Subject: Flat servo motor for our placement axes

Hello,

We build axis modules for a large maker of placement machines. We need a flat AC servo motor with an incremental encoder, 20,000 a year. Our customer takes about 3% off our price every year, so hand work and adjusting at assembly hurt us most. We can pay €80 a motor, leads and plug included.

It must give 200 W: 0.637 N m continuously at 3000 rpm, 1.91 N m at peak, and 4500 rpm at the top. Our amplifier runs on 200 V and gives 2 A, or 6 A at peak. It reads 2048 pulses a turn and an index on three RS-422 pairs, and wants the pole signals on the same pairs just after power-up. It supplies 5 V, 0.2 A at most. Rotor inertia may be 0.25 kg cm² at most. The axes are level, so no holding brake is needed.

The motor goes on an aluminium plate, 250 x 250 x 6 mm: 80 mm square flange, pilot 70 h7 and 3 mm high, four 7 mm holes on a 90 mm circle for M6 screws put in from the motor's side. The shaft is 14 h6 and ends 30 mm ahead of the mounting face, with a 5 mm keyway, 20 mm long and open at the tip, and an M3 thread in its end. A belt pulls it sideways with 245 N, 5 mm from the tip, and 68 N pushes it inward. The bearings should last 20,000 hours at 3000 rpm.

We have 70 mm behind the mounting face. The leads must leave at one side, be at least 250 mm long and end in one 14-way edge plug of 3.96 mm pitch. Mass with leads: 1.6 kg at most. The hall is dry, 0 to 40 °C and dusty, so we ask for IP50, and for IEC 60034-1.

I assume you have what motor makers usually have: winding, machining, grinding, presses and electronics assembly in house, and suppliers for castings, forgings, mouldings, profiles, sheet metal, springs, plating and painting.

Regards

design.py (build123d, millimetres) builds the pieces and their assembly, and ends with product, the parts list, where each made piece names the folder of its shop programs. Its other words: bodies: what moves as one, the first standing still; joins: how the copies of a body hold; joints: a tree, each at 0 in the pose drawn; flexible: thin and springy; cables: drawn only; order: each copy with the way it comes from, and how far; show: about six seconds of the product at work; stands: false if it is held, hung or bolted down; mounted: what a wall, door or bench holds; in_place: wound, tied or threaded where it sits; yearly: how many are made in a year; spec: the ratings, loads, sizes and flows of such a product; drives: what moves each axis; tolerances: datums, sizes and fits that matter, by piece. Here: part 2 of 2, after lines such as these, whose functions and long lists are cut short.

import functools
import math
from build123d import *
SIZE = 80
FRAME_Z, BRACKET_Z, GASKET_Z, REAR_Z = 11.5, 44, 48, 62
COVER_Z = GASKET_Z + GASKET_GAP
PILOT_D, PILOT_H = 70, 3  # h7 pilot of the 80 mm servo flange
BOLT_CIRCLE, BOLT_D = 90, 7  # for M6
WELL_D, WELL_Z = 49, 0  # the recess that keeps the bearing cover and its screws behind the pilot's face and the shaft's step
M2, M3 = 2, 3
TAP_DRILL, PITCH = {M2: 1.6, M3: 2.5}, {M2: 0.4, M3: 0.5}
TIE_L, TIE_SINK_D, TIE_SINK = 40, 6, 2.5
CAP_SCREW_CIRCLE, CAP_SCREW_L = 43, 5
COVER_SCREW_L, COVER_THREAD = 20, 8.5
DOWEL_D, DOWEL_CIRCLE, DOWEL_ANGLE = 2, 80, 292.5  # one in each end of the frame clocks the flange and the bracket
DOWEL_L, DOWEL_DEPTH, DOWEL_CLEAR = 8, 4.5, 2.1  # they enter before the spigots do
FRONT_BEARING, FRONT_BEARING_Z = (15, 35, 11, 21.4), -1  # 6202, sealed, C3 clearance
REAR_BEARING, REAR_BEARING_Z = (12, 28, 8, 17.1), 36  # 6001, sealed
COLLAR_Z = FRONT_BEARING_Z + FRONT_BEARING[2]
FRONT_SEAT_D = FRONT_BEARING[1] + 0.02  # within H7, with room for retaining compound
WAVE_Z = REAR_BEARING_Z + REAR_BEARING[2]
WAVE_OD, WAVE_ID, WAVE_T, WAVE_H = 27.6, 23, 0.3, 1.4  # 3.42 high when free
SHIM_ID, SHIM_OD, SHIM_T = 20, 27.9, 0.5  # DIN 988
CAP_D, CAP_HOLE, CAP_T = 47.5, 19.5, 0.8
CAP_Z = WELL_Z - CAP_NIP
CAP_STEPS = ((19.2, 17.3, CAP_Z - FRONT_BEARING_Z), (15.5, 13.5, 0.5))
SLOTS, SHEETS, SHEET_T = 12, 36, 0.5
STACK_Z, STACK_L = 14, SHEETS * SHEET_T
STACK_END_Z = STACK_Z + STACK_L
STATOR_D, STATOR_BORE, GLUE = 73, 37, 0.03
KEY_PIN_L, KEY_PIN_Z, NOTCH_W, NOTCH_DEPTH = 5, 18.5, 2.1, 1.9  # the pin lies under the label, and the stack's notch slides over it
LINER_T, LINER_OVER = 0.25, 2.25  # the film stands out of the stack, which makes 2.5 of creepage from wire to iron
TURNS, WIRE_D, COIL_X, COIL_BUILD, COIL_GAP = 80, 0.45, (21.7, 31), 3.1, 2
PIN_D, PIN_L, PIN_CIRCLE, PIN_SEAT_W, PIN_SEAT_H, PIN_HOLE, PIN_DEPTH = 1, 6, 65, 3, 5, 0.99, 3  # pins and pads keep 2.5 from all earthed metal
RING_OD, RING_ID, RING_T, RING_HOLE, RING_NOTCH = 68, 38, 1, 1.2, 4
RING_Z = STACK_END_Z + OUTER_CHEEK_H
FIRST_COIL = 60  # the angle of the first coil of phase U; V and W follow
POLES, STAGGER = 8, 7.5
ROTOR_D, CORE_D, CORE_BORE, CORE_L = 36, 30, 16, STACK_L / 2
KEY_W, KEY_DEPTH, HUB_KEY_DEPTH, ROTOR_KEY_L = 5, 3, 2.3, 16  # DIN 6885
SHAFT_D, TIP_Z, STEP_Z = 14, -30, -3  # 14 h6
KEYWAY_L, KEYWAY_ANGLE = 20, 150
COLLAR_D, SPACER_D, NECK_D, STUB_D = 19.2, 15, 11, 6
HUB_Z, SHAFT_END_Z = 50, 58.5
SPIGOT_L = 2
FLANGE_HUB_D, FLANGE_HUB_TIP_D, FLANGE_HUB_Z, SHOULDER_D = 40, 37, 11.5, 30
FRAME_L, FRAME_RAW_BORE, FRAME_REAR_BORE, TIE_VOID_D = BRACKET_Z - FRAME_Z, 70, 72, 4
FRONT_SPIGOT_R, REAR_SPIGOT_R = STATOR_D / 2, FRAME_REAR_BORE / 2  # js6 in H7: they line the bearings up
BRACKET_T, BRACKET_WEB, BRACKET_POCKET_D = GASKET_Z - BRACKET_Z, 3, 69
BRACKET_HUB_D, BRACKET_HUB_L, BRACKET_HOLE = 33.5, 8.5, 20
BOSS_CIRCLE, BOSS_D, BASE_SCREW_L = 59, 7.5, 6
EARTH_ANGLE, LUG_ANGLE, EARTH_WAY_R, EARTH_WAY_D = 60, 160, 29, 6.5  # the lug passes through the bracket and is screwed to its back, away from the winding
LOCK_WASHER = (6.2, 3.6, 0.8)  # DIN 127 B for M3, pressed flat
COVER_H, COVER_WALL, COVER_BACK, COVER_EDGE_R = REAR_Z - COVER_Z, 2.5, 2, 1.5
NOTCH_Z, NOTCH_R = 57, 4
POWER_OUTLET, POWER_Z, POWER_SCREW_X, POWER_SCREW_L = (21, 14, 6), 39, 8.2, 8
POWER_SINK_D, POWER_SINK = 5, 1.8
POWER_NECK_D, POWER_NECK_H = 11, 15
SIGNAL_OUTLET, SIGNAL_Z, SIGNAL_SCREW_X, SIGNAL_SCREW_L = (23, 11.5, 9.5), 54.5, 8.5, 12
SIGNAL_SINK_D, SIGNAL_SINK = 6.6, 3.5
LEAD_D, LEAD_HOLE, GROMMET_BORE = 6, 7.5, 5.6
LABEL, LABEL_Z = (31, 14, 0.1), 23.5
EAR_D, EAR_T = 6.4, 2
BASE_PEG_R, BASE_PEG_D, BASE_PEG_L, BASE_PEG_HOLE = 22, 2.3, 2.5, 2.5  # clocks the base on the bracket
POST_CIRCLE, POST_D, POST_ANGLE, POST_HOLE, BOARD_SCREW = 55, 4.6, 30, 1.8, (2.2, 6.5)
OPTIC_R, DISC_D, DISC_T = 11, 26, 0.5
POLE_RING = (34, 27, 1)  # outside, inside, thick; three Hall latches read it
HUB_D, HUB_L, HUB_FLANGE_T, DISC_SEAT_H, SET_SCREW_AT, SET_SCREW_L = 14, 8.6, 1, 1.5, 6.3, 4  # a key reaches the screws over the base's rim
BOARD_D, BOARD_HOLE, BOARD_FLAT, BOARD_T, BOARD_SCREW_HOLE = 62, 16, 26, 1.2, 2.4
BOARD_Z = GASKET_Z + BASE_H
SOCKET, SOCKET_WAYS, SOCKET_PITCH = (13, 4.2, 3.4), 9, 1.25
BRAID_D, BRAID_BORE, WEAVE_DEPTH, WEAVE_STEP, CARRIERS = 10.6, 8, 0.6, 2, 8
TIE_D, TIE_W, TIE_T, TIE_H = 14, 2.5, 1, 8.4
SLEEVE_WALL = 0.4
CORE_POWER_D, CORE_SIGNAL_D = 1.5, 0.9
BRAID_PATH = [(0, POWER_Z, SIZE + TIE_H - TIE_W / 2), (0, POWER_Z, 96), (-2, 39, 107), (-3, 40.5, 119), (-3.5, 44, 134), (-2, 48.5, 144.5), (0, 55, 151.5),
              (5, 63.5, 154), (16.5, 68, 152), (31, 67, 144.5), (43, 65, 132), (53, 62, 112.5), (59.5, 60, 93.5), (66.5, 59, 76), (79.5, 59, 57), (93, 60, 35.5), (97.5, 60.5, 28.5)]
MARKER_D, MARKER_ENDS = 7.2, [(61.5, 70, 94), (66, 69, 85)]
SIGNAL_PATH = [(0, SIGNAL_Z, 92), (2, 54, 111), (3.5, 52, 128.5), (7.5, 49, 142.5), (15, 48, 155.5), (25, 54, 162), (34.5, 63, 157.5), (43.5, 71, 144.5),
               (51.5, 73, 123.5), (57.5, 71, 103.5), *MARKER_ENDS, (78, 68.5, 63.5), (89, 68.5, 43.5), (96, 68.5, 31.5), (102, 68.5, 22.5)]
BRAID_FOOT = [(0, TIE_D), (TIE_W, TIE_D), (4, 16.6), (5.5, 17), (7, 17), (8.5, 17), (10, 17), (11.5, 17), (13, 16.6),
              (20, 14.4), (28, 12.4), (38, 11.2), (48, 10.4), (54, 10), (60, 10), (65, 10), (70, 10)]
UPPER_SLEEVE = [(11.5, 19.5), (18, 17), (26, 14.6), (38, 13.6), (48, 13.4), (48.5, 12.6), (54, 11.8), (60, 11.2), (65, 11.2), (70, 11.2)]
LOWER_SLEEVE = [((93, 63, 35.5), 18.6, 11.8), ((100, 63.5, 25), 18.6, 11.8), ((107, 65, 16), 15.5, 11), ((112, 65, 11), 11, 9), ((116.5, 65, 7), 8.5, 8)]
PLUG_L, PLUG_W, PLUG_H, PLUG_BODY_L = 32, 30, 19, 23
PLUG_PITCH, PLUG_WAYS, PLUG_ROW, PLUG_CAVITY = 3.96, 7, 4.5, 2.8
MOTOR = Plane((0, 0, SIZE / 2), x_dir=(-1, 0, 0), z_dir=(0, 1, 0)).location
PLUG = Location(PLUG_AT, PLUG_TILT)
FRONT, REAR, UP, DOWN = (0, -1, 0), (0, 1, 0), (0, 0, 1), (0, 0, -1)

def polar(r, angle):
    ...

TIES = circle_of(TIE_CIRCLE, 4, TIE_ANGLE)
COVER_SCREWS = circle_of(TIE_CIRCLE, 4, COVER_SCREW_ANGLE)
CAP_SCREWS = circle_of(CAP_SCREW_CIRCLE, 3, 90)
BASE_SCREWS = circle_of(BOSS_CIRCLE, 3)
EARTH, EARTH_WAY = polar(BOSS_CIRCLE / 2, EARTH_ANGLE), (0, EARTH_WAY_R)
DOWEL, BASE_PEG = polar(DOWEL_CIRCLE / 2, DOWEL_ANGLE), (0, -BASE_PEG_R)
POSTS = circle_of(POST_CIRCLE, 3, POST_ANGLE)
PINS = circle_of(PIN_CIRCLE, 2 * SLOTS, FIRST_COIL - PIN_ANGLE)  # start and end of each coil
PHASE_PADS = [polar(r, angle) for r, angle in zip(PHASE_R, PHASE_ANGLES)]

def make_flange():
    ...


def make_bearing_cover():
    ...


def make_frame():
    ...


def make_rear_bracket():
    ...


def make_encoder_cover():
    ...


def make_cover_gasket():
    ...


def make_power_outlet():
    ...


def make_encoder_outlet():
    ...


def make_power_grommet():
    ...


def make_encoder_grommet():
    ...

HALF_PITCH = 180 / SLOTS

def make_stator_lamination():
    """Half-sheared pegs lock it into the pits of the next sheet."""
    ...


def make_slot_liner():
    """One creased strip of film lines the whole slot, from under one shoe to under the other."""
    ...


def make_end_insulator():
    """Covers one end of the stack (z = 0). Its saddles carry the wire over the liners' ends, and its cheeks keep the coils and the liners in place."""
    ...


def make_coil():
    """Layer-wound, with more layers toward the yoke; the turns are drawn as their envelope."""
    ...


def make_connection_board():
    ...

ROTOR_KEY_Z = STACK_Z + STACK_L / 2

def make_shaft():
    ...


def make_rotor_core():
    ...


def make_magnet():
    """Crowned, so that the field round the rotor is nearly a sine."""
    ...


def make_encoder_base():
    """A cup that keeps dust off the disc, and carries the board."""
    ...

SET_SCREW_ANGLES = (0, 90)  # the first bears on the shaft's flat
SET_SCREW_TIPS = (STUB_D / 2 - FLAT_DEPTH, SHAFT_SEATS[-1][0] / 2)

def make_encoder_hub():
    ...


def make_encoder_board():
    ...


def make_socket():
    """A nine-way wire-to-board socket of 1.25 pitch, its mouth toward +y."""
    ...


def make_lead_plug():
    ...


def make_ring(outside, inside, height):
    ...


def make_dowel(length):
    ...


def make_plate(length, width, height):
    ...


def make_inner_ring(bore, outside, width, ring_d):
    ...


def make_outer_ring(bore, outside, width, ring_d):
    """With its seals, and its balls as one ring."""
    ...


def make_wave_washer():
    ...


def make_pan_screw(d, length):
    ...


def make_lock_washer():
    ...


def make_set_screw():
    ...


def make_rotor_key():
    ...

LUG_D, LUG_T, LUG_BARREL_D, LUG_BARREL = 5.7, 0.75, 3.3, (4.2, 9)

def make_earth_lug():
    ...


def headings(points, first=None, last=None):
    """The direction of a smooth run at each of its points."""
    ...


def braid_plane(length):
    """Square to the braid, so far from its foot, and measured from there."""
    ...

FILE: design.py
@functools.cache
def braid_path():
    return Spline(*BRAID_PATH, tangents=headings(BRAID_PATH, UP), tangent_scalars=[1] * len(BRAID_PATH))


def make_braid():
    """The carriers cross in a chequer of crests and hollows; the wires and the fold at the foot are drawn as their envelope."""
    start, end = BRAID_FOOT[-1][0] + WEAVE_STEP, braid_path().length
    outside, inside = [], []
    for k, (length, d) in enumerate(BRAID_FOOT + [(length, BRAID_D) for length in range(start, int(end), WEAVE_STEP)]):
        depth = WEAVE_DEPTH if TIE_W < length < UPPER_SLEEVE[0][0] or length >= start else 0
        plane = braid_plane(length)
        outside.append(plane * Wire.make_polygon([polar(d / 2 - depth * ((j + k) % 2), j * 180 / CARRIERS) for j in range(2 * CARRIERS)]))
        inside.append(Wire.make_circle((POWER_NECK_D if length < UPPER_SLEEVE[0][0] else BRAID_BORE) / 2, plane))
    skins = [face for rims in (outside, inside) for face in Shell.make_loft(rims, ruled=True).faces()]
    with BuildPart() as braid:
        add(Solid(Shell(skins + [Face(outside[k], [inside[k]]) for k in (0, -1)])))
    return braid.part


def make_upper_sleeve():
    """Heat-shrink tube as it has shrunk onto the braid, measured from the braid's foot."""
    with BuildPart() as sleeve:
        for wall, mode in ((0, Mode.ADD), (SLEEVE_WALL, Mode.SUBTRACT)):
            for length, d in UPPER_SLEEVE:
                with BuildSketch(braid_plane(length)):
                    Circle(d / 2 - wall)
            loft(ruled=True, mode=mode)
    return sleeve.part


def make_lower_sleeve():
    """Heat-shrink tube round both leads; the encoder's cores leave it by a slit."""
    middles = [Vector(p) - Vector(LOWER_SLEEVE[0][0]) for p, _, _ in LOWER_SLEEVE]
    with BuildPart() as sleeve:
        for wall, mode in ((0, Mode.ADD), (SLEEVE_WALL, Mode.SUBTRACT)):
            for middle, way, (_, depth, width) in zip(middles, headings(middles), LOWER_SLEEVE):
                with BuildSketch(Plane(middle, x_dir=way.cross(Vector(REAR)), z_dir=way)):
                    SlotOverall(depth - 2 * wall, width - 2 * wall, rotation=90)
            loft(mode=mode)
        with Locations(middles[-2] + Vector(REAR) * 6):
            Box(14, 9, 14, mode=Mode.SUBTRACT)
    return sleeve.part


def make_cable_tie():
    with BuildPart() as tie:
        Cylinder(TIE_D / 2 + TIE_T, TIE_W)
        with Locations((-TIE_D / 2 - 2.3, 0)):
            Box(3.6, 5, 4.6)
        Hole(TIE_D / 2)
    return tie.part


CONTACT_Y = [(k - (PLUG_WAYS - 1) / 2) * PLUG_PITCH for k in range(PLUG_WAYS)]


def make_plug_half(jaw_t, notched):
    """Half of the edge plug: z = 0 is where the halves meet, x runs from the wires to the mouth."""
    high = PLUG_H / 2
    with BuildPart() as half:
        Box(PLUG_BODY_L, PLUG_W, high, align=(Align.MIN, Align.CENTER, Align.MIN))
        with Locations((0, 0, high)):
            Box(PLUG_L, PLUG_W, jaw_t, align=(Align.MIN, Align.CENTER, Align.MAX))
            Box(2.5, PLUG_W + 3, 2.5, align=(Align.MIN, Align.CENTER, Align.MAX))  # finger grips
        with Locations(*[(15, side * PLUG_W / 2, 0) for side in (-1, 1)]):  # latch windows
            Box(10, 2, 11 if notched else 4, mode=Mode.SUBTRACT)
        if notched:
            with Locations((PLUG_L, 0, high)):
                Box(15, 3, 2 * jaw_t, mode=Mode.SUBTRACT)  # keys the plug
            with Locations((PLUG_BODY_L, 0, high)):
                Box(0.8, PLUG_W, 0.8, mode=Mode.SUBTRACT)
        else:
            with Locations((13, 0, high)):
                Box(3.5, PLUG_W + 2, 4.5, align=(Align.CENTER, Align.CENTER, Align.MAX))  # latch lugs
            with Locations((PLUG_L, 0, high - jaw_t)):
                Box(2, PLUG_W, 2, align=(Align.MAX, Align.CENTER, Align.MAX))  # a lip over the contacts' tips
        with Locations(*[(0, y, PLUG_ROW) for y in CONTACT_Y]):
            Box(PLUG_BODY_L, PLUG_CAVITY, PLUG_CAVITY, align=(Align.MIN, Align.CENTER, Align.CENTER), mode=Mode.SUBTRACT)
    return half.part


def make_plug_contact():
    """A crimp barrel and a bowed leaf, in the coordinates of its half, at y = 0."""
    with BuildPart() as contact:
        with BuildSketch(Plane.XZ):
            Polygon((6, PLUG_ROW - 0.2), (PLUG_BODY_L, PLUG_ROW - 0.2), (26, 1.2), (29.5, PLUG_ROW), (29.2, PLUG_ROW + 0.3), (26, 1.8), (PLUG_BODY_L + 0.2, PLUG_ROW + 0.2), (6, PLUG_ROW + 0.2), align=None)
        extrude(amount=1.2, both=True)
        with Locations((3, 0, PLUG_ROW)):
            Box(6, PLUG_CAVITY, PLUG_CAVITY, align=(Align.MIN, Align.CENTER, Align.CENTER))
    return contact.part


def at(z, x=0, y=0):
    """A place on the motor, z to the rear."""
    return MOTOR * Pos(x, y, z)


def on_top(z, x=0, height=0):
    """A place on the motor's top, z up."""
    return Pos(x, z, SIZE + height)


FORWARD = Rot(0, 180, 0)  # turns a piece's z toward the shaft's tip
ROTOR = MOTOR * Rot(0, 0, KEYWAY_ANGLE)
CORES = [ROTOR * Pos(0, 0, STACK_Z), ROTOR * Pos(0, 0, STACK_END_Z) * Rot(180, 0, 0)]
TEETH = [MOTOR * Rot(0, 0, FIRST_COIL + k * 360 / SLOTS) for k in range(SLOTS)]
LUG = at(GASKET_Z, *EARTH) * Rot(0, 0, LUG_ANGLE)
MARKER = Plane(MARKER_ENDS[0], z_dir=Vector(MARKER_ENDS[1]) - Vector(MARKER_ENDS[0])).location
HALVES = [PLUG * Pos(0, 0, PLUG_H / 2), PLUG * Pos(0, 0, PLUG_H / 2) * Rot(180, 0, 0)]

if __name__ == "__main__":
    lamination, insulator, liner, coil, pin = make_stator_lamination(), make_end_insulator(), make_slot_liner(), make_coil(), make_ring(PIN_D, 0, PIN_L)
    core, magnet, contact, dowel = make_rotor_core(), make_magnet(), make_plug_contact(), make_dowel(DOWEL_L)
    tie_screw, cover_screw, base_screw = make_pan_screw(M3, TIE_L), make_pan_screw(M3, COVER_SCREW_L), make_pan_screw(M3, BASE_SCREW_L)
    cap_screw, board_screw, set_screw = make_pan_screw(M2, CAP_SCREW_L), make_pan_screw(*BOARD_SCREW), make_set_screw()
    power_screw, signal_screw = make_pan_screw(M2, POWER_SCREW_L), make_pan_screw(M3, SIGNAL_SCREW_L)
    assembly = Compound(children=[
        at(0) * make_flange(),  # Flange-1
        at(CAP_Z) * FORWARD * make_bearing_cover(),  # Bearing cover-1
        *[at(CAP_Z - CAP_T, x, y) * FORWARD * cap_screw for x, y in CAP_SCREWS],  # Bearing cover screw, thread lock
        at(FRONT_BEARING_Z) * make_outer_ring(*FRONT_BEARING),  # Front bearing outer ring-1
        at(FRONT_BEARING_Z) * make_inner_ring(*FRONT_BEARING),  # Front bearing inner ring-1
        at(FRAME_Z) * make_frame(),  # Frame-1
        *[at(z, *DOWEL) * dowel for z in (FRAME_Z + DOWEL_DEPTH - DOWEL_L, BRACKET_Z - DOWEL_DEPTH)],  # Frame dowel
        *[at(STACK_Z + k * SHEET_T) * lamination for k in range(SHEETS)],  # Stator lamination
        on_top(KEY_PIN_Z, 0, -KEY_PIN_L) * make_dowel(KEY_PIN_L),  # Stator dowel-1
        *[place * insulator for place in (at(STACK_END_Z), at(STACK_Z) * FORWARD)],  # End insulator
        *[tooth * Rot(0, 0, HALF_PITCH) * Pos(0, 0, STACK_Z + STACK_L / 2) * liner for tooth in TEETH],  # Slot liner
        *[tooth * Pos(0, 0, STACK_Z + STACK_L / 2) * coil for tooth in TEETH],  # Stator coil
        *[at(STACK_END_Z + PIN_SEAT_H - PIN_DEPTH, x, y) * pin for x, y in PINS],  # Terminal pin
        at(RING_Z) * make_connection_board(),  # Connection board-1
        ROTOR * make_shaft(),  # Shaft-1
        ROTOR * Pos(CORE_BORE / 2 - KEY_DEPTH, 0, ROTOR_KEY_Z) * Rot(0, 90, 0) * make_rotor_key(),  # Rotor key-1
        *[place * core for place in CORES],  # Rotor core
        *[place * Rot(0, 0, STAGGER / 2 + k * 360 / POLES) * magnet for place in CORES for k in range(POLES)],  # Rotor magnet
        at(REAR_BEARING_Z) * make_outer_ring(*REAR_BEARING),  # Rear bearing outer ring-1
        at(REAR_BEARING_Z) * make_inner_ring(*REAR_BEARING),  # Rear bearing inner ring-1
        at(WAVE_Z) * make_wave_washer(),  # Wave washer-1
        at(WAVE_Z + WAVE_H) * make_ring(SHIM_OD, SHIM_ID, SHIM_T),  # Shim-1
        at(BRACKET_Z) * make_rear_bracket(),  # Rear bracket-1
        LUG * make_earth_lug(),  # Earth lug-1
        LUG * Pos(0, 0, LUG_T) * make_lock_washer(),  # Lock washer-1
        LUG * Pos(0, 0, LUG_T + LOCK_WASHER[2]) * base_screw,  # Earth screw-1
        *[at(GASKET_Z - TIE_SINK, x, y) * tie_screw for x, y in TIES],  # Tie screw, thread lock
        at(GASKET_Z) * make_encoder_base(),  # Encoder base-1
        *[at(GASKET_Z + EAR_T, x, y) * base_screw for x, y in BASE_SCREWS],  # Base screw, thread lock
        ROTOR * Pos(0, 0, HUB_Z) * make_encoder_hub(),  # Encoder hub-1
        ROTOR * Pos(0, 0, HUB_Z + DISC_SEAT_H) * make_ring(DISC_D, HUB_D, DISC_T),  # Encoder disc-1
        ROTOR * Pos(0, 0, HUB_Z + HUB_FLANGE_T) * make_ring(*POLE_RING),  # Pole ring-1
        *[ROTOR * Rot(0, 0, a) * Pos(tip + SET_SCREW_L, 0, HUB_Z + SET_SCREW_AT) * Rot(0, 90, 0) * set_screw for a, tip in zip(SET_SCREW_ANGLES, SET_SCREW_TIPS)],  # Hub set screw, thread lock
        at(BOARD_Z) * make_encoder_board(),  # Encoder board-1
        *[at(BOARD_Z + BOARD_T, x, y) * board_screw for x, y in POSTS],  # Board screw
        at(BOARD_Z + BOARD_T, 0, BOARD_FLAT - 1) * make_socket(),  # Board socket-1
        at(BOARD_Z + BOARD_T, 0, BOARD_FLAT - 1) * make_lead_plug(),  # Encoder lead plug-1
        at(GASKET_Z) * make_cover_gasket(),  # Cover gasket-1
        at(COVER_Z) * make_encoder_cover(),  # Encoder cover-1
        *[at(NOTCH_Z, x, y) * cover_screw for x, y in COVER_SCREWS],  # Cover screw, thread lock
        on_top(POWER_Z) * make_power_grommet(),  # Power grommet-1
        on_top(SIGNAL_Z) * make_encoder_grommet(),  # Encoder grommet-1
        on_top(POWER_Z) * make_power_outlet(),  # Power outlet-1
        *[on_top(POWER_Z, side * POWER_SCREW_X, POWER_OUTLET[2] - POWER_SINK) * power_screw for side in (-1, 1)],  # Power outlet screw, thread lock
        on_top(SIGNAL_Z) * make_encoder_outlet(),  # Encoder outlet-1
        *[on_top(SIGNAL_Z, side * SIGNAL_SCREW_X, SIGNAL_OUTLET[2] - SIGNAL_SINK) * signal_screw for side in (-1, 1)],  # Encoder outlet screw, thread lock
        on_top(LABEL_Z) * make_plate(*LABEL),  # Label-1
        Pos(BRAID_PATH[0]) * make_braid(),  # Braid-1
        on_top(POWER_Z, 0, TIE_H) * make_cable_tie(),  # Cable tie-1
        Pos(BRAID_PATH[0]) * make_upper_sleeve(),  # Upper sleeve-1
        Pos(LOWER_SLEEVE[0][0]) * make_lower_sleeve(),  # Lower sleeve-1
        MARKER * make_ring(MARKER_D, LEAD_D, math.dist(*MARKER_ENDS)),  # Marker sleeve-1
        HALVES[0] * make_plug_half(2.5, True),  # Plug upper half-1
        HALVES[1] * make_plug_half(3.6, False),  # Plug lower half-1
        *[half * Pos(0, y, 0) * contact for half in HALVES for y in CONTACT_Y],  # Plug contact
    ])


def spot(place, x=0, y=0, z=0):
    return (place * Pos(x, y, z)).position


def cable(d, finish, points, first=None, last=None):
    return {"d": d, "finish": finish, "through": [["housing", list(Vector(p)), list(way)] for p, way in zip(points, headings(points, first, last))]}


def core_wire(d, finish, inside, lead, across, along, loose, way, first=None):
    """One core: from its terminal inside the motor, through the jacket beside its fellows, into its way of the plug."""
    jacketed = []
    for point, heading in zip(lead, headings(lead, UP)):
        side = heading.cross(Vector(REAR)).normalized()
        jacketed.append(Vector(point) + side * across + side.cross(heading) * along)
    into_plug = [spot(HALVES[0], x, CONTACT_Y[way[0]], way[1] * PLUG_ROW) for x in (-4, 0, 3)]
    return cable(d, finish, [spot(MOTOR, *p) for p in inside] + jacketed + loose + into_plug, first)


def copies(name, count, first=1):
    return [f"{name}-{k}" for k in range(first, first + count)]


def put(names, way, travel):
    return {"put": [names] if isinstance(names, str) else names, "from": list(way), "travel": travel}


def made(folder, material, finish):
    return {"folder": folder, "material": material, "finish": finish}


POWER_LEAD = [(0, POWER_Z, SIZE + 2), *BRAID_PATH, (106, 62.5, 17)]
SIGNAL_LEAD = [(0, SIGNAL_Z, SIZE - COVER_WALL), *SIGNAL_PATH]
LYING_Z = RING_Z + RING_T + 0.6 * CORE_POWER_D  # the phase cores lie on the connection board
LUG_Z, LUG_END = GASKET_Z + LUG_BARREL_D / 2, [Vector(EARTH) + Vector(polar(r, LUG_ANGLE)) for r in (LUG_BARREL[1] - 2, LUG_BARREL[1] + 1)]
# Colour, run inside the motor, place in the jacket, loose run at the plug, way (column, row)
POWER_CORES = [
    ("red plastic", [(*PHASE_PADS[0], LYING_Z), (7, 25, LYING_Z), (1.8, 34, LYING_Z)], (0.8, -0.8), [(117, 64.3, 7.5), (125, 67.5, 4.5)], (1, 1)),  # U
    ("white plastic", [(*PHASE_PADS[1], LYING_Z), (0.2, 34, LYING_Z)], (0.8, 0.8), [(116.5, 63.3, 6), (126, 65, 3)], (0, 1)),  # V
    ("#3f8fe0 plastic", [(*PHASE_PADS[2], LYING_Z), (-3, 26, LYING_Z), (-1.4, 34, LYING_Z)], (-0.8, -0.8), [(115.5, 64.8, 5.3), (125, 66.5, 1.2)], (0, -1)),  # W
    ("green plastic", [*[(p.X, p.Y, LUG_Z) for p in LUG_END], (1.3, 29.8, GASKET_Z - 0.3), (-0.4, 30.6, BRACKET_Z), (-0.6, 35, BRACKET_Z - 3)], (-0.8, 0.8), [(116.5, 66, 6.5), (124, 70, 2.2)], (1, -1)),  # earth
]
SIGNAL_CORES = [("#2060c0 plastic", (6, 1)), ("#9cc4ee plastic", (5, 1)), ("yellow plastic", (4, 1)), ("#efe6a8 plastic", (4, -1)), ("#20a070 plastic", (6, -1)),
                ("#b0dcc0 plastic", (5, -1)), ("red plastic", (3, 1)), ("black plastic", (3, -1)), ("grey plastic", (2, -1))]  # A, /A, B, /B, Z, /Z, 5 V, 0 V, screen
SOCKET_Z = BOARD_Z + BOARD_T + SOCKET[2] / 2
ROTOR_COPIES = ["Shaft-1", "Rotor key-1", *copies("Rotor core", 2), *copies("Rotor magnet", 2 * POLES), "Front bearing inner ring-1", "Rear bearing inner ring-1",
                "Encoder hub-1", "Encoder disc-1", "Pole ring-1", *copies("Hub set screw, thread lock", 2)]
RATED_NM, PEAK_NM, RATED_RPM, TOP_RPM = 0.637, 1.91, 3000, 4500
IN_LINE = 0.025  # seats and spigots; with the spigots' play the bearings stand 3 arc minutes askew as a rule, and under 9 at the worst limits

product = {
    "name": "AC servo motor, 200 W, 80 mm flange",
    "yearly": 20000,
    "pieces": {
        "Flange": made("flange", "aluminium A380", "aluminium"),  # its sides are painted like the frame and its turned faces left bare; one finish
        "Bearing cover": made("bearing_cover", "steel DC01", "#646066 paint"),
        "Frame": made("frame", "aluminium 6063-T6", "#4b484d paint"),
        "Stator lamination": made("stator_lamination", "electrical steel M400-50A", "steel"),
        "End insulator": made("end_insulator", "PBT-GF30 V0", "#e6dcc0 plastic"),
        "Connection board": made("connection_board", "FR4", "green plastic"),
        "Shaft": made("shaft", "steel C45", "bright steel"),
        "Rotor core": made("rotor_core", "sintered steel", "steel"),
        "Rear bracket": made("rear_bracket", "aluminium A380", "#4b484d paint"),
        "Encoder base": made("encoder_base", "PBT-GF30", "black plastic"),
        "Encoder hub": made("encoder_hub", "aluminium 6061-T6", "aluminium"),
        "Encoder board": made("encoder_board", "FR4", "green plastic"),
        "Cover gasket": made("cover_gasket", "rubber NBR", "black rubber"),
        "Encoder cover": made("encoder_cover", "zinc", "#4b484d paint"),
        "Power grommet": made("power_grommet", "rubber NBR", "black rubber"),
        "Encoder grommet": made("encoder_grommet", "rubber NBR", "black rubber"),
        "Power outlet": made("power_outlet", "zinc", "#4b484d paint"),
        "Encoder outlet": made("encoder_outlet", "zinc", "#4b484d paint"),
        "Front bearing outer ring": {"bought": "BEARING 6202"},
        "Front bearing inner ring": {"bought": "BEARING 6202"},
        "Rear bearing outer ring": {"bought": "BEARING 6001"},
        "Rear bearing inner ring": {"bought": "BEARING 6001"},
        "Wave washer": {"bought": "wave spring washer for bearing 6001, 27.6 x 23 x 0.3, 40 N", "material": "spring steel", "finish": "bright steel", "grams": 0.43, "flexible": True},  # drawn as fitted
        "Shim": {"bought": "shim ring 20 x 28 x 0.5, steel, DIN 988", "material": "steel", "finish": "bright steel", "grams": 1.2},
        "Rotor key": {"bought": "parallel key DIN6885 A 5 x 5 x 16, steel C45", "material": "steel C45", "finish": "bright steel", "grams": 2.9},
        "Rotor magnet": {"bought": "sintered NdFeB arc magnet N38SH, 11 x 3 x 8.9, nickel-plated", "material": "neodymium", "finish": "nickel", "grams": 1.7},
        "Stator coil": {"bought": f"enamelled copper winding wire {WIRE_D} mm, grade 2, {TURNS} turns on the tooth", "material": "copper", "finish": "copper", "grams": 7.7},
        "Slot liner": {"bought": f"polyester slot insulation film {LINER_T} mm, class B, cut and creased off the roll", "material": "PET", "finish": "white plastic", "grams": 0.27},
        "Terminal pin": {"bought": "knurled terminal pin 1 x 6, tinned bronze", "material": "phosphor bronze", "finish": "tin", "grams": 0.04},  # drawn without its knurl
        "Stator dowel": {"bought": f"ISO2338 {DOWEL_D}x{KEY_PIN_L}"},
        "Frame dowel": {"bought": f"ISO2338 {DOWEL_D}x{DOWEL_L}"},
        "Earth lug": {"bought": "bare crimp ring terminal M3, 0.5-1.5 mm2", "material": "copper, tinned", "finish": "tin", "grams": 0.42},
        "Encoder disc": {"bought": "reflective glass encoder disc 26 x 14 x 0.5, 256 lines and index, for 2048 pulses", "material": "glass", "finish": "chrome", "grams": 0.5},
        "Pole ring": {"bought": "bonded NdFeB ring magnet 34 x 27 x 1, 8 poles on its face, 150 C", "material": "neodymium", "finish": "black plastic", "grams": 2},
        "Board socket": {"bought": "wire-to-board socket, 9 ways, 1.25 pitch, 1 A", "material": "PA6", "finish": "white plastic", "grams": 0.3},
        "Encoder lead plug": {"bought": "keyed crimp plug, 9 ways, 1.25 pitch, 1 A", "material": "PA6", "finish": "white plastic", "grams": 0.2},
        "Label": {"bought": "self-adhesive polyester label 31 x 14", "material": "PET", "finish": "#d8d4d0 plastic", "grams": 0.06},
        "Braid": {"bought": "tinned copper braid sleeving 10 mm, 260 long", "material": "copper, tinned", "finish": "tin", "grams": 22, "flexible": True},
        "Cable tie": {"bought": "cable tie 2.5 x 100, nylon, 80 N", "material": "pa66", "finish": "black plastic", "grams": 0.3, "flexible": True},
        "Upper sleeve": {"bought": "adhesive-lined heat-shrink tube 24/8, 60 long", "material": "polyolefin", "finish": "#7a7576 rubber", "grams": 2, "flexible": True},
        "Lower sleeve": {"bought": "adhesive-lined heat-shrink tube 24/8, 38 long", "material": "polyolefin", "finish": "#7a7576 rubber", "grams": 1.5, "flexible": True},
        "Marker sleeve": {"bought": "heat-shrink marker sleeve 9/3, 10 long", "material": "polyolefin", "finish": "#6a6667 rubber", "grams": 0.15, "flexible": True},
        "Plug upper half": {"bought": "edge plug, 14 ways, 3.96 pitch, 250 V 7 A", "material": "PBT", "finish": "black plastic", "grams": 8},
        "Plug lower half": {"bought": "edge plug, 14 ways, 3.96 pitch, 250 V 7 A", "material": "PBT", "finish": "black plastic", "grams": 9},
        "Plug contact": {"bought": "edge plug, 14 ways, 3.96 pitch, 250 V 7 A", "material": "phosphor bronze", "finish": "gold", "grams": 0.4},
        # Where a tapped hole goes through a wall, the thread lock also seals it
        "Bearing cover screw, thread lock": {"bought": f"ISO7045 M2x{CAP_SCREW_L}"},
        "Tie screw, thread lock": {"bought": f"pan head screw JIS B 1111 M3 x {TIE_L}, 8.8", "material": "steel", "finish": "zinc steel", "grams": 2.3,
                      "threads": [{"male": True, "d": M3, "pitch": PITCH[M3], "from": [0, 0, 0], "to": [0, 0, -TIE_L]}]},
        "Lock washer": {"bought": "spring lock washer M3, DIN 127 B, 3.1 x 6.2 x 0.8", "material": "zinc steel", "finish": "zinc steel", "grams": 0.114},
        "Earth screw": {"bought": f"ISO7045 M3x{BASE_SCREW_L}"},
        "Base screw, thread lock": {"bought": f"ISO7045 M3x{BASE_SCREW_L}"},
        "Hub set screw, thread lock": {"bought": f"ISO4026 M3x{SET_SCREW_L}"},
        "Board screw": {"bought": "TAPPING 2.2x6.5"},
        "Cover screw, thread lock": {"bought": f"ISO7045 M3x{COVER_SCREW_L}"},
        "Power outlet screw, thread lock": {"bought": f"ISO7045 M2x{POWER_SCREW_L}", "finish": "blackened steel"},
        "Encoder outlet screw, thread lock": {"bought": f"ISO7045 M3x{SIGNAL_SCREW_L}", "finish": "blackened steel"},
    },
    "bodies": {"housing": ["Flange-1"], "rotor": ROTOR_COPIES},
    "joints": [{"name": "shaft", "type": "hinge", "on": "housing", "moves": "rotor", "at": list(spot(MOTOR)), "axis": FRONT}],
    # With the magnets at 80 C the winding gives 0.69 N m at its rated 2 A and 1.94 N m at 6 A; 2.3 ohms a phase, 100 V between lines at top speed
    # The speed is the rated one; the top speed stands in spec
    "drives": [{"joint": "shaft", "by": ["Stator coil-1", "Rotor magnet-1"], "rated": RATED_NM, "peak": PEAK_NM, "speed": 6 * RATED_RPM, "brake": False}],
    "joins": [
        ["Front bearing outer ring-1", "Flange-1", "glue"],  # a retaining compound that warmth undoes keeps the clamped ring from creeping in the warm seat
        *[[dowel, "Frame-1", "press"] for dowel in ("Stator dowel-1", *copies("Frame dowel", 2))],
        *[[f"Stator lamination-{k}", f"Stator lamination-{k + 1}", "press"] for k in range(1, SHEETS)],  # interlocked in the die
        *[[sheet, "Frame-1", "glue"] for sheet in copies("Stator lamination", SHEETS)],  # hot-cured epoxy
        *[[f"Stator coil-{k + 1}", insulator, "tie"] for k in range(SLOTS) for insulator in copies("End insulator", 2)],  # wound on, then soaked in varnish, which isn't drawn
        *[[liner, "Stator lamination-1", "glue"] for liner in copies("Slot liner", SLOTS)],  # pushed in dry, then bonded by the varnish
        ["End insulator-1", f"Stator lamination-{SHEETS}", "glue"],  # likewise
        ["End insulator-2", "Stator lamination-1", "glue"],
        *[[pin, "End insulator-1", "press"] for pin in copies("Terminal pin", 2 * SLOTS)],
        *[[f"Terminal pin-{k + 1}", f"Stator coil-{k // 2 + 1}", "solder"] for k in range(2 * SLOTS)],
        *[[pin, "Connection board-1", "solder"] for pin in copies("Terminal pin", 2 * SLOTS)],
        *[[core, "Shaft-1", "glue"] for core in copies("Rotor core", 2)],  # retaining compound; the key carries the torque
        *[[f"Rotor magnet-{k + 1}", f"Rotor core-{k // POLES + 1}", "glue"] for k in range(2 * POLES)],
        ["Front bearing inner ring-1", "Shaft-1", "press"],
        ["Rear bearing inner ring-1", "Shaft-1", "press"],
        # In elastic adhesive, on a jig that centres the disc's track and sets its index and the ring's poles to the first set screw
        ["Encoder disc-1", "Encoder hub-1", "glue"],
        ["Pole ring-1", "Encoder hub-1", "glue"],
        ["Board socket-1", "Encoder board-1", "solder"],
        ["Encoder lead plug-1", "Board socket-1", "press"],  # a friction latch that a hand undoes
        ["Label-1", "Frame-1", "glue"],
        ["Cable tie-1", "Braid-1", "tie"],  # it clamps the braid onto the outlet's bare neck, which earths it
    ],
    # Supplies, both from the servo amplifier in its cabinet, which holds the breaker, the current limit and the contactor that the emergency stop opens:
    #   U, V, W: 200 V, 2 A rated and 6 A peak, by the power lead (4 x 0.5 mm2) to the connection board and the coils; earth through the rear bracket to the lug on its back
    #   5 V, 0.15 A: by the encoder lead (9 x 0.14 mm2) to the encoder board with its optical chip and Hall latches; A, B and Z go back as RS-422 pairs
    "cables": [
        cable(LEAD_D, "black rubber", [(0, POWER_Z, SIZE - 4), *POWER_LEAD], UP),
        cable(LEAD_D, "#4b484d rubber", SIGNAL_LEAD, UP),
        *[core_wire(CORE_POWER_D, finish, inside, POWER_LEAD, *place, loose, way) for finish, inside, place, loose, way in POWER_CORES],
        *[core_wire(CORE_SIGNAL_D, finish, [((k - 4) * SOCKET_PITCH, BOARD_FLAT + y, SOCKET_Z) for y in (-1.9, 1)], SIGNAL_LEAD, k // 3 - 1, k % 3 - 1,
                    [(107 + k // 3, 68 + k % 3, 15.5), (112 + k // 3, 72 + k % 3, 11.5)], way, UP) for k, (finish, way) in enumerate(SIGNAL_CORES)],
    ],
    # The leads have no steps of their own: each is ended inside and led out through its wall before that housing closes. Grommets, outlets, braid
    # and sleeves are slid down them, the sleeves are shrunk, and last the plug's contacts are crimped on and pushed into its halves
    "order": [
        # The die stacks and locks the sheets, and the pack leaves it as one
        {"group": "pack", "steps": [{"put": ["Stator lamination-1"]}, *[put(sheet, REAR, 10) for sheet in copies("Stator lamination", SHEETS - 1, 2)]]},
        {"group": "stator", "steps": [
            {"put": ["@pack"]},
            put("End insulator-2", FRONT, 10),
            put(copies("Slot liner", SLOTS), REAR, 30),
            put("End insulator-1", REAR, 10),
            put(copies("Terminal pin", 2 * SLOTS), REAR, 10),
            {"put": copies("Stator coil", SLOTS), "in_place": "wound"},
            put("Connection board-1", REAR, 10)]},
        {"group": "wound frame", "steps": [
            {"put": ["Frame-1"]},
            put("Stator dowel-1", UP, 10),
            put("Frame dowel-1", FRONT, 10),
            put("Frame dowel-2", REAR, 10),
            put("@stator", FRONT, 40)]},
        {"group": "rotor", "steps": [
            {"put": ["Shaft-1"]},
            put("Rotor key-1", spot(ROTOR, 1) - spot(ROTOR), 15),
            put("Rotor core-1", REAR, 50),
            put("Rotor core-2", REAR, 40),
            put(copies("Rotor magnet", POLES), FRONT, 50),
            put(copies("Rotor magnet", POLES, POLES + 1), REAR, 40),
            put(["Rear bearing inner ring-1", "Rear bearing outer ring-1"], REAR, 30)]},
        {"group": "motor", "steps": [
            {"put": ["Flange-1"]},
            put(["Front bearing outer ring-1", "Front bearing inner ring-1"], FRONT, 20),
            put("Bearing cover-1", FRONT, 10),
            put(copies("Bearing cover screw, thread lock", 3), FRONT, 10),
            put("@rotor", REAR, 50),
            put("@wound frame", REAR, 60)]},
        {"group": "code wheel", "steps": [{"put": ["Encoder hub-1"]}, put("Encoder disc-1", REAR, 15), put("Pole ring-1", REAR, 15)]},
        {"group": "board", "steps": [{"put": ["Encoder board-1"]}, put("Board socket-1", REAR, 10)]},
        # The bracket lies with its seat open upward, shim and wave washer lie in it in grease, and the motor is lowered on. The earth lug hangs through its hole
        {"put": ["Rear bracket-1"]},
        put("Shim-1", FRONT, 15),
        put("Wave washer-1", FRONT, 15),
        put("@motor", FRONT, 30),
        put(copies("Tie screw, thread lock", 4), REAR, 60),
        put("Earth lug-1", REAR, 15),
        put("Lock washer-1", REAR, 15),
        put("Earth screw-1", REAR, 15),
        put("Encoder base-1", REAR, 20),
        put(copies("Base screw, thread lock", 3), REAR, 20),
        put("@code wheel", REAR, 15),
        *[put(f"Hub set screw, thread lock-{k + 1}", spot(ROTOR, *polar(1, a)) - spot(ROTOR), 60) for k, a in enumerate(SET_SCREW_ANGLES)],
        put("@board", REAR, 15),
        put(copies("Board screw", 3), REAR, 15),
        put("Encoder lead plug-1", UP, 20),
        put("Cover gasket-1", REAR, 20),
        put("Encoder cover-1", REAR, 20),
        put(copies("Cover screw, thread lock", 4), REAR, 30),
        put(["Power grommet-1", "Encoder grommet-1"], UP, 15),
        put("Power outlet-1", UP, 20),
        put(copies("Power outlet screw, thread lock", 2), UP, 25),
        put("Encoder outlet-1", UP, 20),
        put(copies("Encoder outlet screw, thread lock", 2), UP, 25),
        put("Label-1", UP, 20),
        {"put": ["Braid-1"], "in_place": "threaded"},
        {"put": ["Cable tie-1"], "in_place": "tied"},
        {"put": ["Upper sleeve-1", "Marker sleeve-1", "Lower sleeve-1"], "in_place": "threaded"},
        put(["Plug upper half-1", "Plug lower half-1", *copies("Plug contact", 2 * PLUG_WAYS)], UP, 40),
    ],
    "show": [{"move": {"shaft": 90}, "seconds": 0.8}, {"move": {"shaft": 270}, "seconds": 0.8}, {"move": {"shaft": -180}, "seconds": 1.4},
             {"move": {"shaft": 1080}, "seconds": 3, "steady": True}],

    "tolerances": {
        "Flange": {"general": "ISO 2768-mK", "datums": [[SIZE / 2 - 2, 0, 0], [PILOT_D / 2, 0, -PILOT_H / 2]], "features": [
            {"at": [PILOT_D / 2, 0, -PILOT_H / 2], "size": "h7", "ra": 1.6},
            {"at": [FRONT_SEAT_D / 2, 0, COLLAR_Z / 2], "size": [-0.02, 0.005], "position": IN_LINE, "ra": 0.8},
            {"at": [-CAP_SCREW_CIRCLE / 2, 0, WELL_Z], "place": 0.015},
            {"at": [SHOULDER_D / 2 + 1, 0, COLLAR_Z], "place": 0.015},
            {"at": [SIZE / 2 - 2, 0, FRAME_Z], "place": 0.05},
            {"at": [FRONT_SPIGOT_R, 0, FRAME_Z + SPIGOT_L / 2], "size": "js6", "position": IN_LINE}]},
        "Bearing cover": {"general": "ISO 2768-mK", "datums": [[0, -CAP_SCREW_CIRCLE / 2, 0]], "features": [
            {"at": [FRONT_BEARING[1] / 2 - 1, 0, CAP_STEPS[0][2]], "place": 0.1}]},
        "Frame": {"general": "ISO 2768-mK", "datums": [[SIZE / 2 - 2, 0, 0], [STATOR_D / 2, 0, STACK_L / 2]], "features": [
            {"at": [STATOR_D / 2, 0, STACK_L / 2], "size": "H7", "ra": 1.6},
            {"at": [FRAME_REAR_BORE / 2, 0, FRAME_L - SPIGOT_L], "size": "H7", "position": IN_LINE},
            {"at": [SIZE / 2 - 2, 0, FRAME_L], "place": 0.03}]},
        "Rear bracket": {"general": "ISO 2768-mK", "datums": [[SIZE / 2 - 2, 0, 0], [REAR_SPIGOT_R, 0, -SPIGOT_L / 2]], "features": [
            {"at": [REAR_SPIGOT_R, 0, -SPIGOT_L / 2], "size": "js6"},
            {"at": [REAR_BEARING[1] / 2, 0, -BRACKET_HUB_L / 2], "size": "H7", "position": IN_LINE, "ra": 0.8},
            {"at": [BRACKET_HOLE / 2, 0, BRACKET_T - 1], "size": "H8", "position": 0.03},
            {"at": [-BASE_PEG_R, 0, BRACKET_T], "place": 0.05}]},
        # The journals are drawn at the middles of m5 and k5, so their bands lie evenly about the drawn sizes
        "Shaft": {"general": "ISO 2768-mK", "datums": [[COLLAR_D / 2 - 1, 0, COLLAR_Z]], "features": [
            {"at": [NECK_D / 2 - 1, 0, HUB_Z], "place": 0.1},
            {"at": [-SHAFT_D / 2, 0, TIP_Z / 2], "size": "h6", "ra": 0.8},
            {"at": [FRONT_BEARING[0] / 2, 0, COLLAR_Z / 2], "size": "js5", "ra": 0.4},
            {"at": [REAR_BEARING[0] / 2, 0, WAVE_Z - REAR_BEARING[2] / 2], "size": "js5", "ra": 0.4}]},
    },
    "stands": False,
    "mounted": ["Flange-1"],
    "spec": {
        "grams": 1400,
        "volts": 200, "watts": 200, "rpm": TOP_RPM,
        "mates": [["Flange-1", f"PCD {BOLT_CIRCLE}"]],
        "loads": [{"on": "Shaft-1", "newtons": 245, "way": DOWN, "at": list(spot(MOTOR, z=TIP_Z + 5))},
                  {"on": "Shaft-1", "newtons": 68, "way": REAR, "at": list(spot(MOTOR, z=TIP_Z))},
                  {"joint": "shaft", "newton_metres": PEAK_NM}],
    },
}
